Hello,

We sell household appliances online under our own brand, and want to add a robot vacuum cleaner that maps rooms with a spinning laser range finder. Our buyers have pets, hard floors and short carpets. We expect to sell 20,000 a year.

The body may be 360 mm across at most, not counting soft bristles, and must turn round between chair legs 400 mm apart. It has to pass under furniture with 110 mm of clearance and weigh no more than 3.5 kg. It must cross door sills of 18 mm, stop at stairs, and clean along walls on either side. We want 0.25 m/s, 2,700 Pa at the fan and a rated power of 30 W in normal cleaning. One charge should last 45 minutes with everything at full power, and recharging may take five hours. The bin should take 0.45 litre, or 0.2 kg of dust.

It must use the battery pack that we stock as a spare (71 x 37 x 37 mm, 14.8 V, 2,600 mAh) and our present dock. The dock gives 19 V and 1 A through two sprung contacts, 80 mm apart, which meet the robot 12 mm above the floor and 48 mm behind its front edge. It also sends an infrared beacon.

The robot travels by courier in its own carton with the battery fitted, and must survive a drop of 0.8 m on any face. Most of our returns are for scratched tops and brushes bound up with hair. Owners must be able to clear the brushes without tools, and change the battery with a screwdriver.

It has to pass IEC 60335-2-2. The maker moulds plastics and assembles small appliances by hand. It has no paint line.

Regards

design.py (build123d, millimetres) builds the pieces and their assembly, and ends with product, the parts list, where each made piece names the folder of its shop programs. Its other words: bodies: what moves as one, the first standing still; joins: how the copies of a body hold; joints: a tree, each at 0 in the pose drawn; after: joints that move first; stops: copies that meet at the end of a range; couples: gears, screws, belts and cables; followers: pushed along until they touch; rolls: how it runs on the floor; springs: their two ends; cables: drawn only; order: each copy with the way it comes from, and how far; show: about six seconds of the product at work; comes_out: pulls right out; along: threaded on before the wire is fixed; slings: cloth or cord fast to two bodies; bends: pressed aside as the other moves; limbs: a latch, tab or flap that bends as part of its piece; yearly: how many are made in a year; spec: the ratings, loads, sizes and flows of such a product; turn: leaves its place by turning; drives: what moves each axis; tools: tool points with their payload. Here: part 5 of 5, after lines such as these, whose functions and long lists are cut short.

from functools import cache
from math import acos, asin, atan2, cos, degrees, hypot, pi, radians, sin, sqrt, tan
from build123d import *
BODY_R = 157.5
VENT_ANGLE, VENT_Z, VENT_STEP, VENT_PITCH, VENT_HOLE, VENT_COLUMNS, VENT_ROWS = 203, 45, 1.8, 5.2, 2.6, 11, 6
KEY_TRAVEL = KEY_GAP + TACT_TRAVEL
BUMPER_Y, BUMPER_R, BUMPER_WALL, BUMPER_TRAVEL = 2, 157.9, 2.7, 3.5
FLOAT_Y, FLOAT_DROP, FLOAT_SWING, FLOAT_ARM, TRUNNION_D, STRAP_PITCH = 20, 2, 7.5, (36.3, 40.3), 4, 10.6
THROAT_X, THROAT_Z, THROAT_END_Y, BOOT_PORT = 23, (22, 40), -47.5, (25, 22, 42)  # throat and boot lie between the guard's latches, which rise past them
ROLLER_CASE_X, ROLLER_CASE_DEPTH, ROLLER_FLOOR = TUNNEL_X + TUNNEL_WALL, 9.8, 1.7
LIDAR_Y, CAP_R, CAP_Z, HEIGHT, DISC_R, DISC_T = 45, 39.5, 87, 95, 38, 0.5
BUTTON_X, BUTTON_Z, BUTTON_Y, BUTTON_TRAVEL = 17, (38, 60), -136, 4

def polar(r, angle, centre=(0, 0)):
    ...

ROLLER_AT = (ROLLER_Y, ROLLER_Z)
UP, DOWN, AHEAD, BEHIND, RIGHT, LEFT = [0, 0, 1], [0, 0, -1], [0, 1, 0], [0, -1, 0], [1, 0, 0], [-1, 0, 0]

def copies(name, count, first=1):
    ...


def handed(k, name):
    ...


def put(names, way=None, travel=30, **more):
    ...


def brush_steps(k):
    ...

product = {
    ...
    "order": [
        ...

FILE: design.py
        put([handed(k, "brush plate") for k in range(2)], DOWN, 20), put(copies("Brush plate screw", 6), DOWN, 20), *brush_steps(0), *brush_steps(1),
        put("@roller", turn={"at": [ROLLER_CASE_X - 3.2, *ROLLER_AT], "axis": BEHIND, "angle": 9}, path=[[-4.4, 0, -0.7], [0, 0, -45]]),
        {"group": "guard", "steps": [put("Roller guard-1"), put(copies("Guard wire", 2), UP, 15), put(copies("Guard latch", 2), UP, 15), put("Scraper-1", DOWN, 10)]},
        put("@guard", DOWN, 25),
    ],
    "show": [
        {"move": {"keys": KEY_TRAVEL}, "seconds": 0.2},
        {"move": {"keys": 0, "lidar": 360, "fan": 1440}, "seconds": 0.6, "steady": True},
        {"move": {"roll": 300, "lidar": 1440, "fan": 5760, "roller": 2160, "right brush": 1080, "left brush": 1080}, "seconds": 2.4, "steady": True},
        {"move": {"bumper.slide": BUMPER_TRAVEL, "roller float": FLOAT_SWING, "lidar": 1620, "fan": 6480, "roller": 2520, "right brush": 1260, "left brush": 1260}, "seconds": 0.4, "steady": True},
        {"move": {"roll": 160, "bumper.slide": 0, "roller float": 0, "caster swivel": 180, "lidar": 2160, "fan": 8640, "roller": 3600, "right brush": 1800, "left brush": 1800}, "seconds": 1.2, "steady": True},
        {"move": {"bin button": BUTTON_TRAVEL}, "seconds": 0.3},
        {"move": {"bin": 100}, "seconds": 0.9},
    ],
    "spec": {"size": [320, None, HEIGHT], "grams": 3100, "volts": 14.8, "watts": 30,
             "flows": [{"of": "air", "bar": 0.027, "in": [0, THROAT_END_Y + 3, sum(THROAT_Z) / 2], "out": [*polar(BODY_R - 6, VENT_ANGLE), VENT_Z], "open": {"inlet flap": 70}, "bore": 2}]},
}
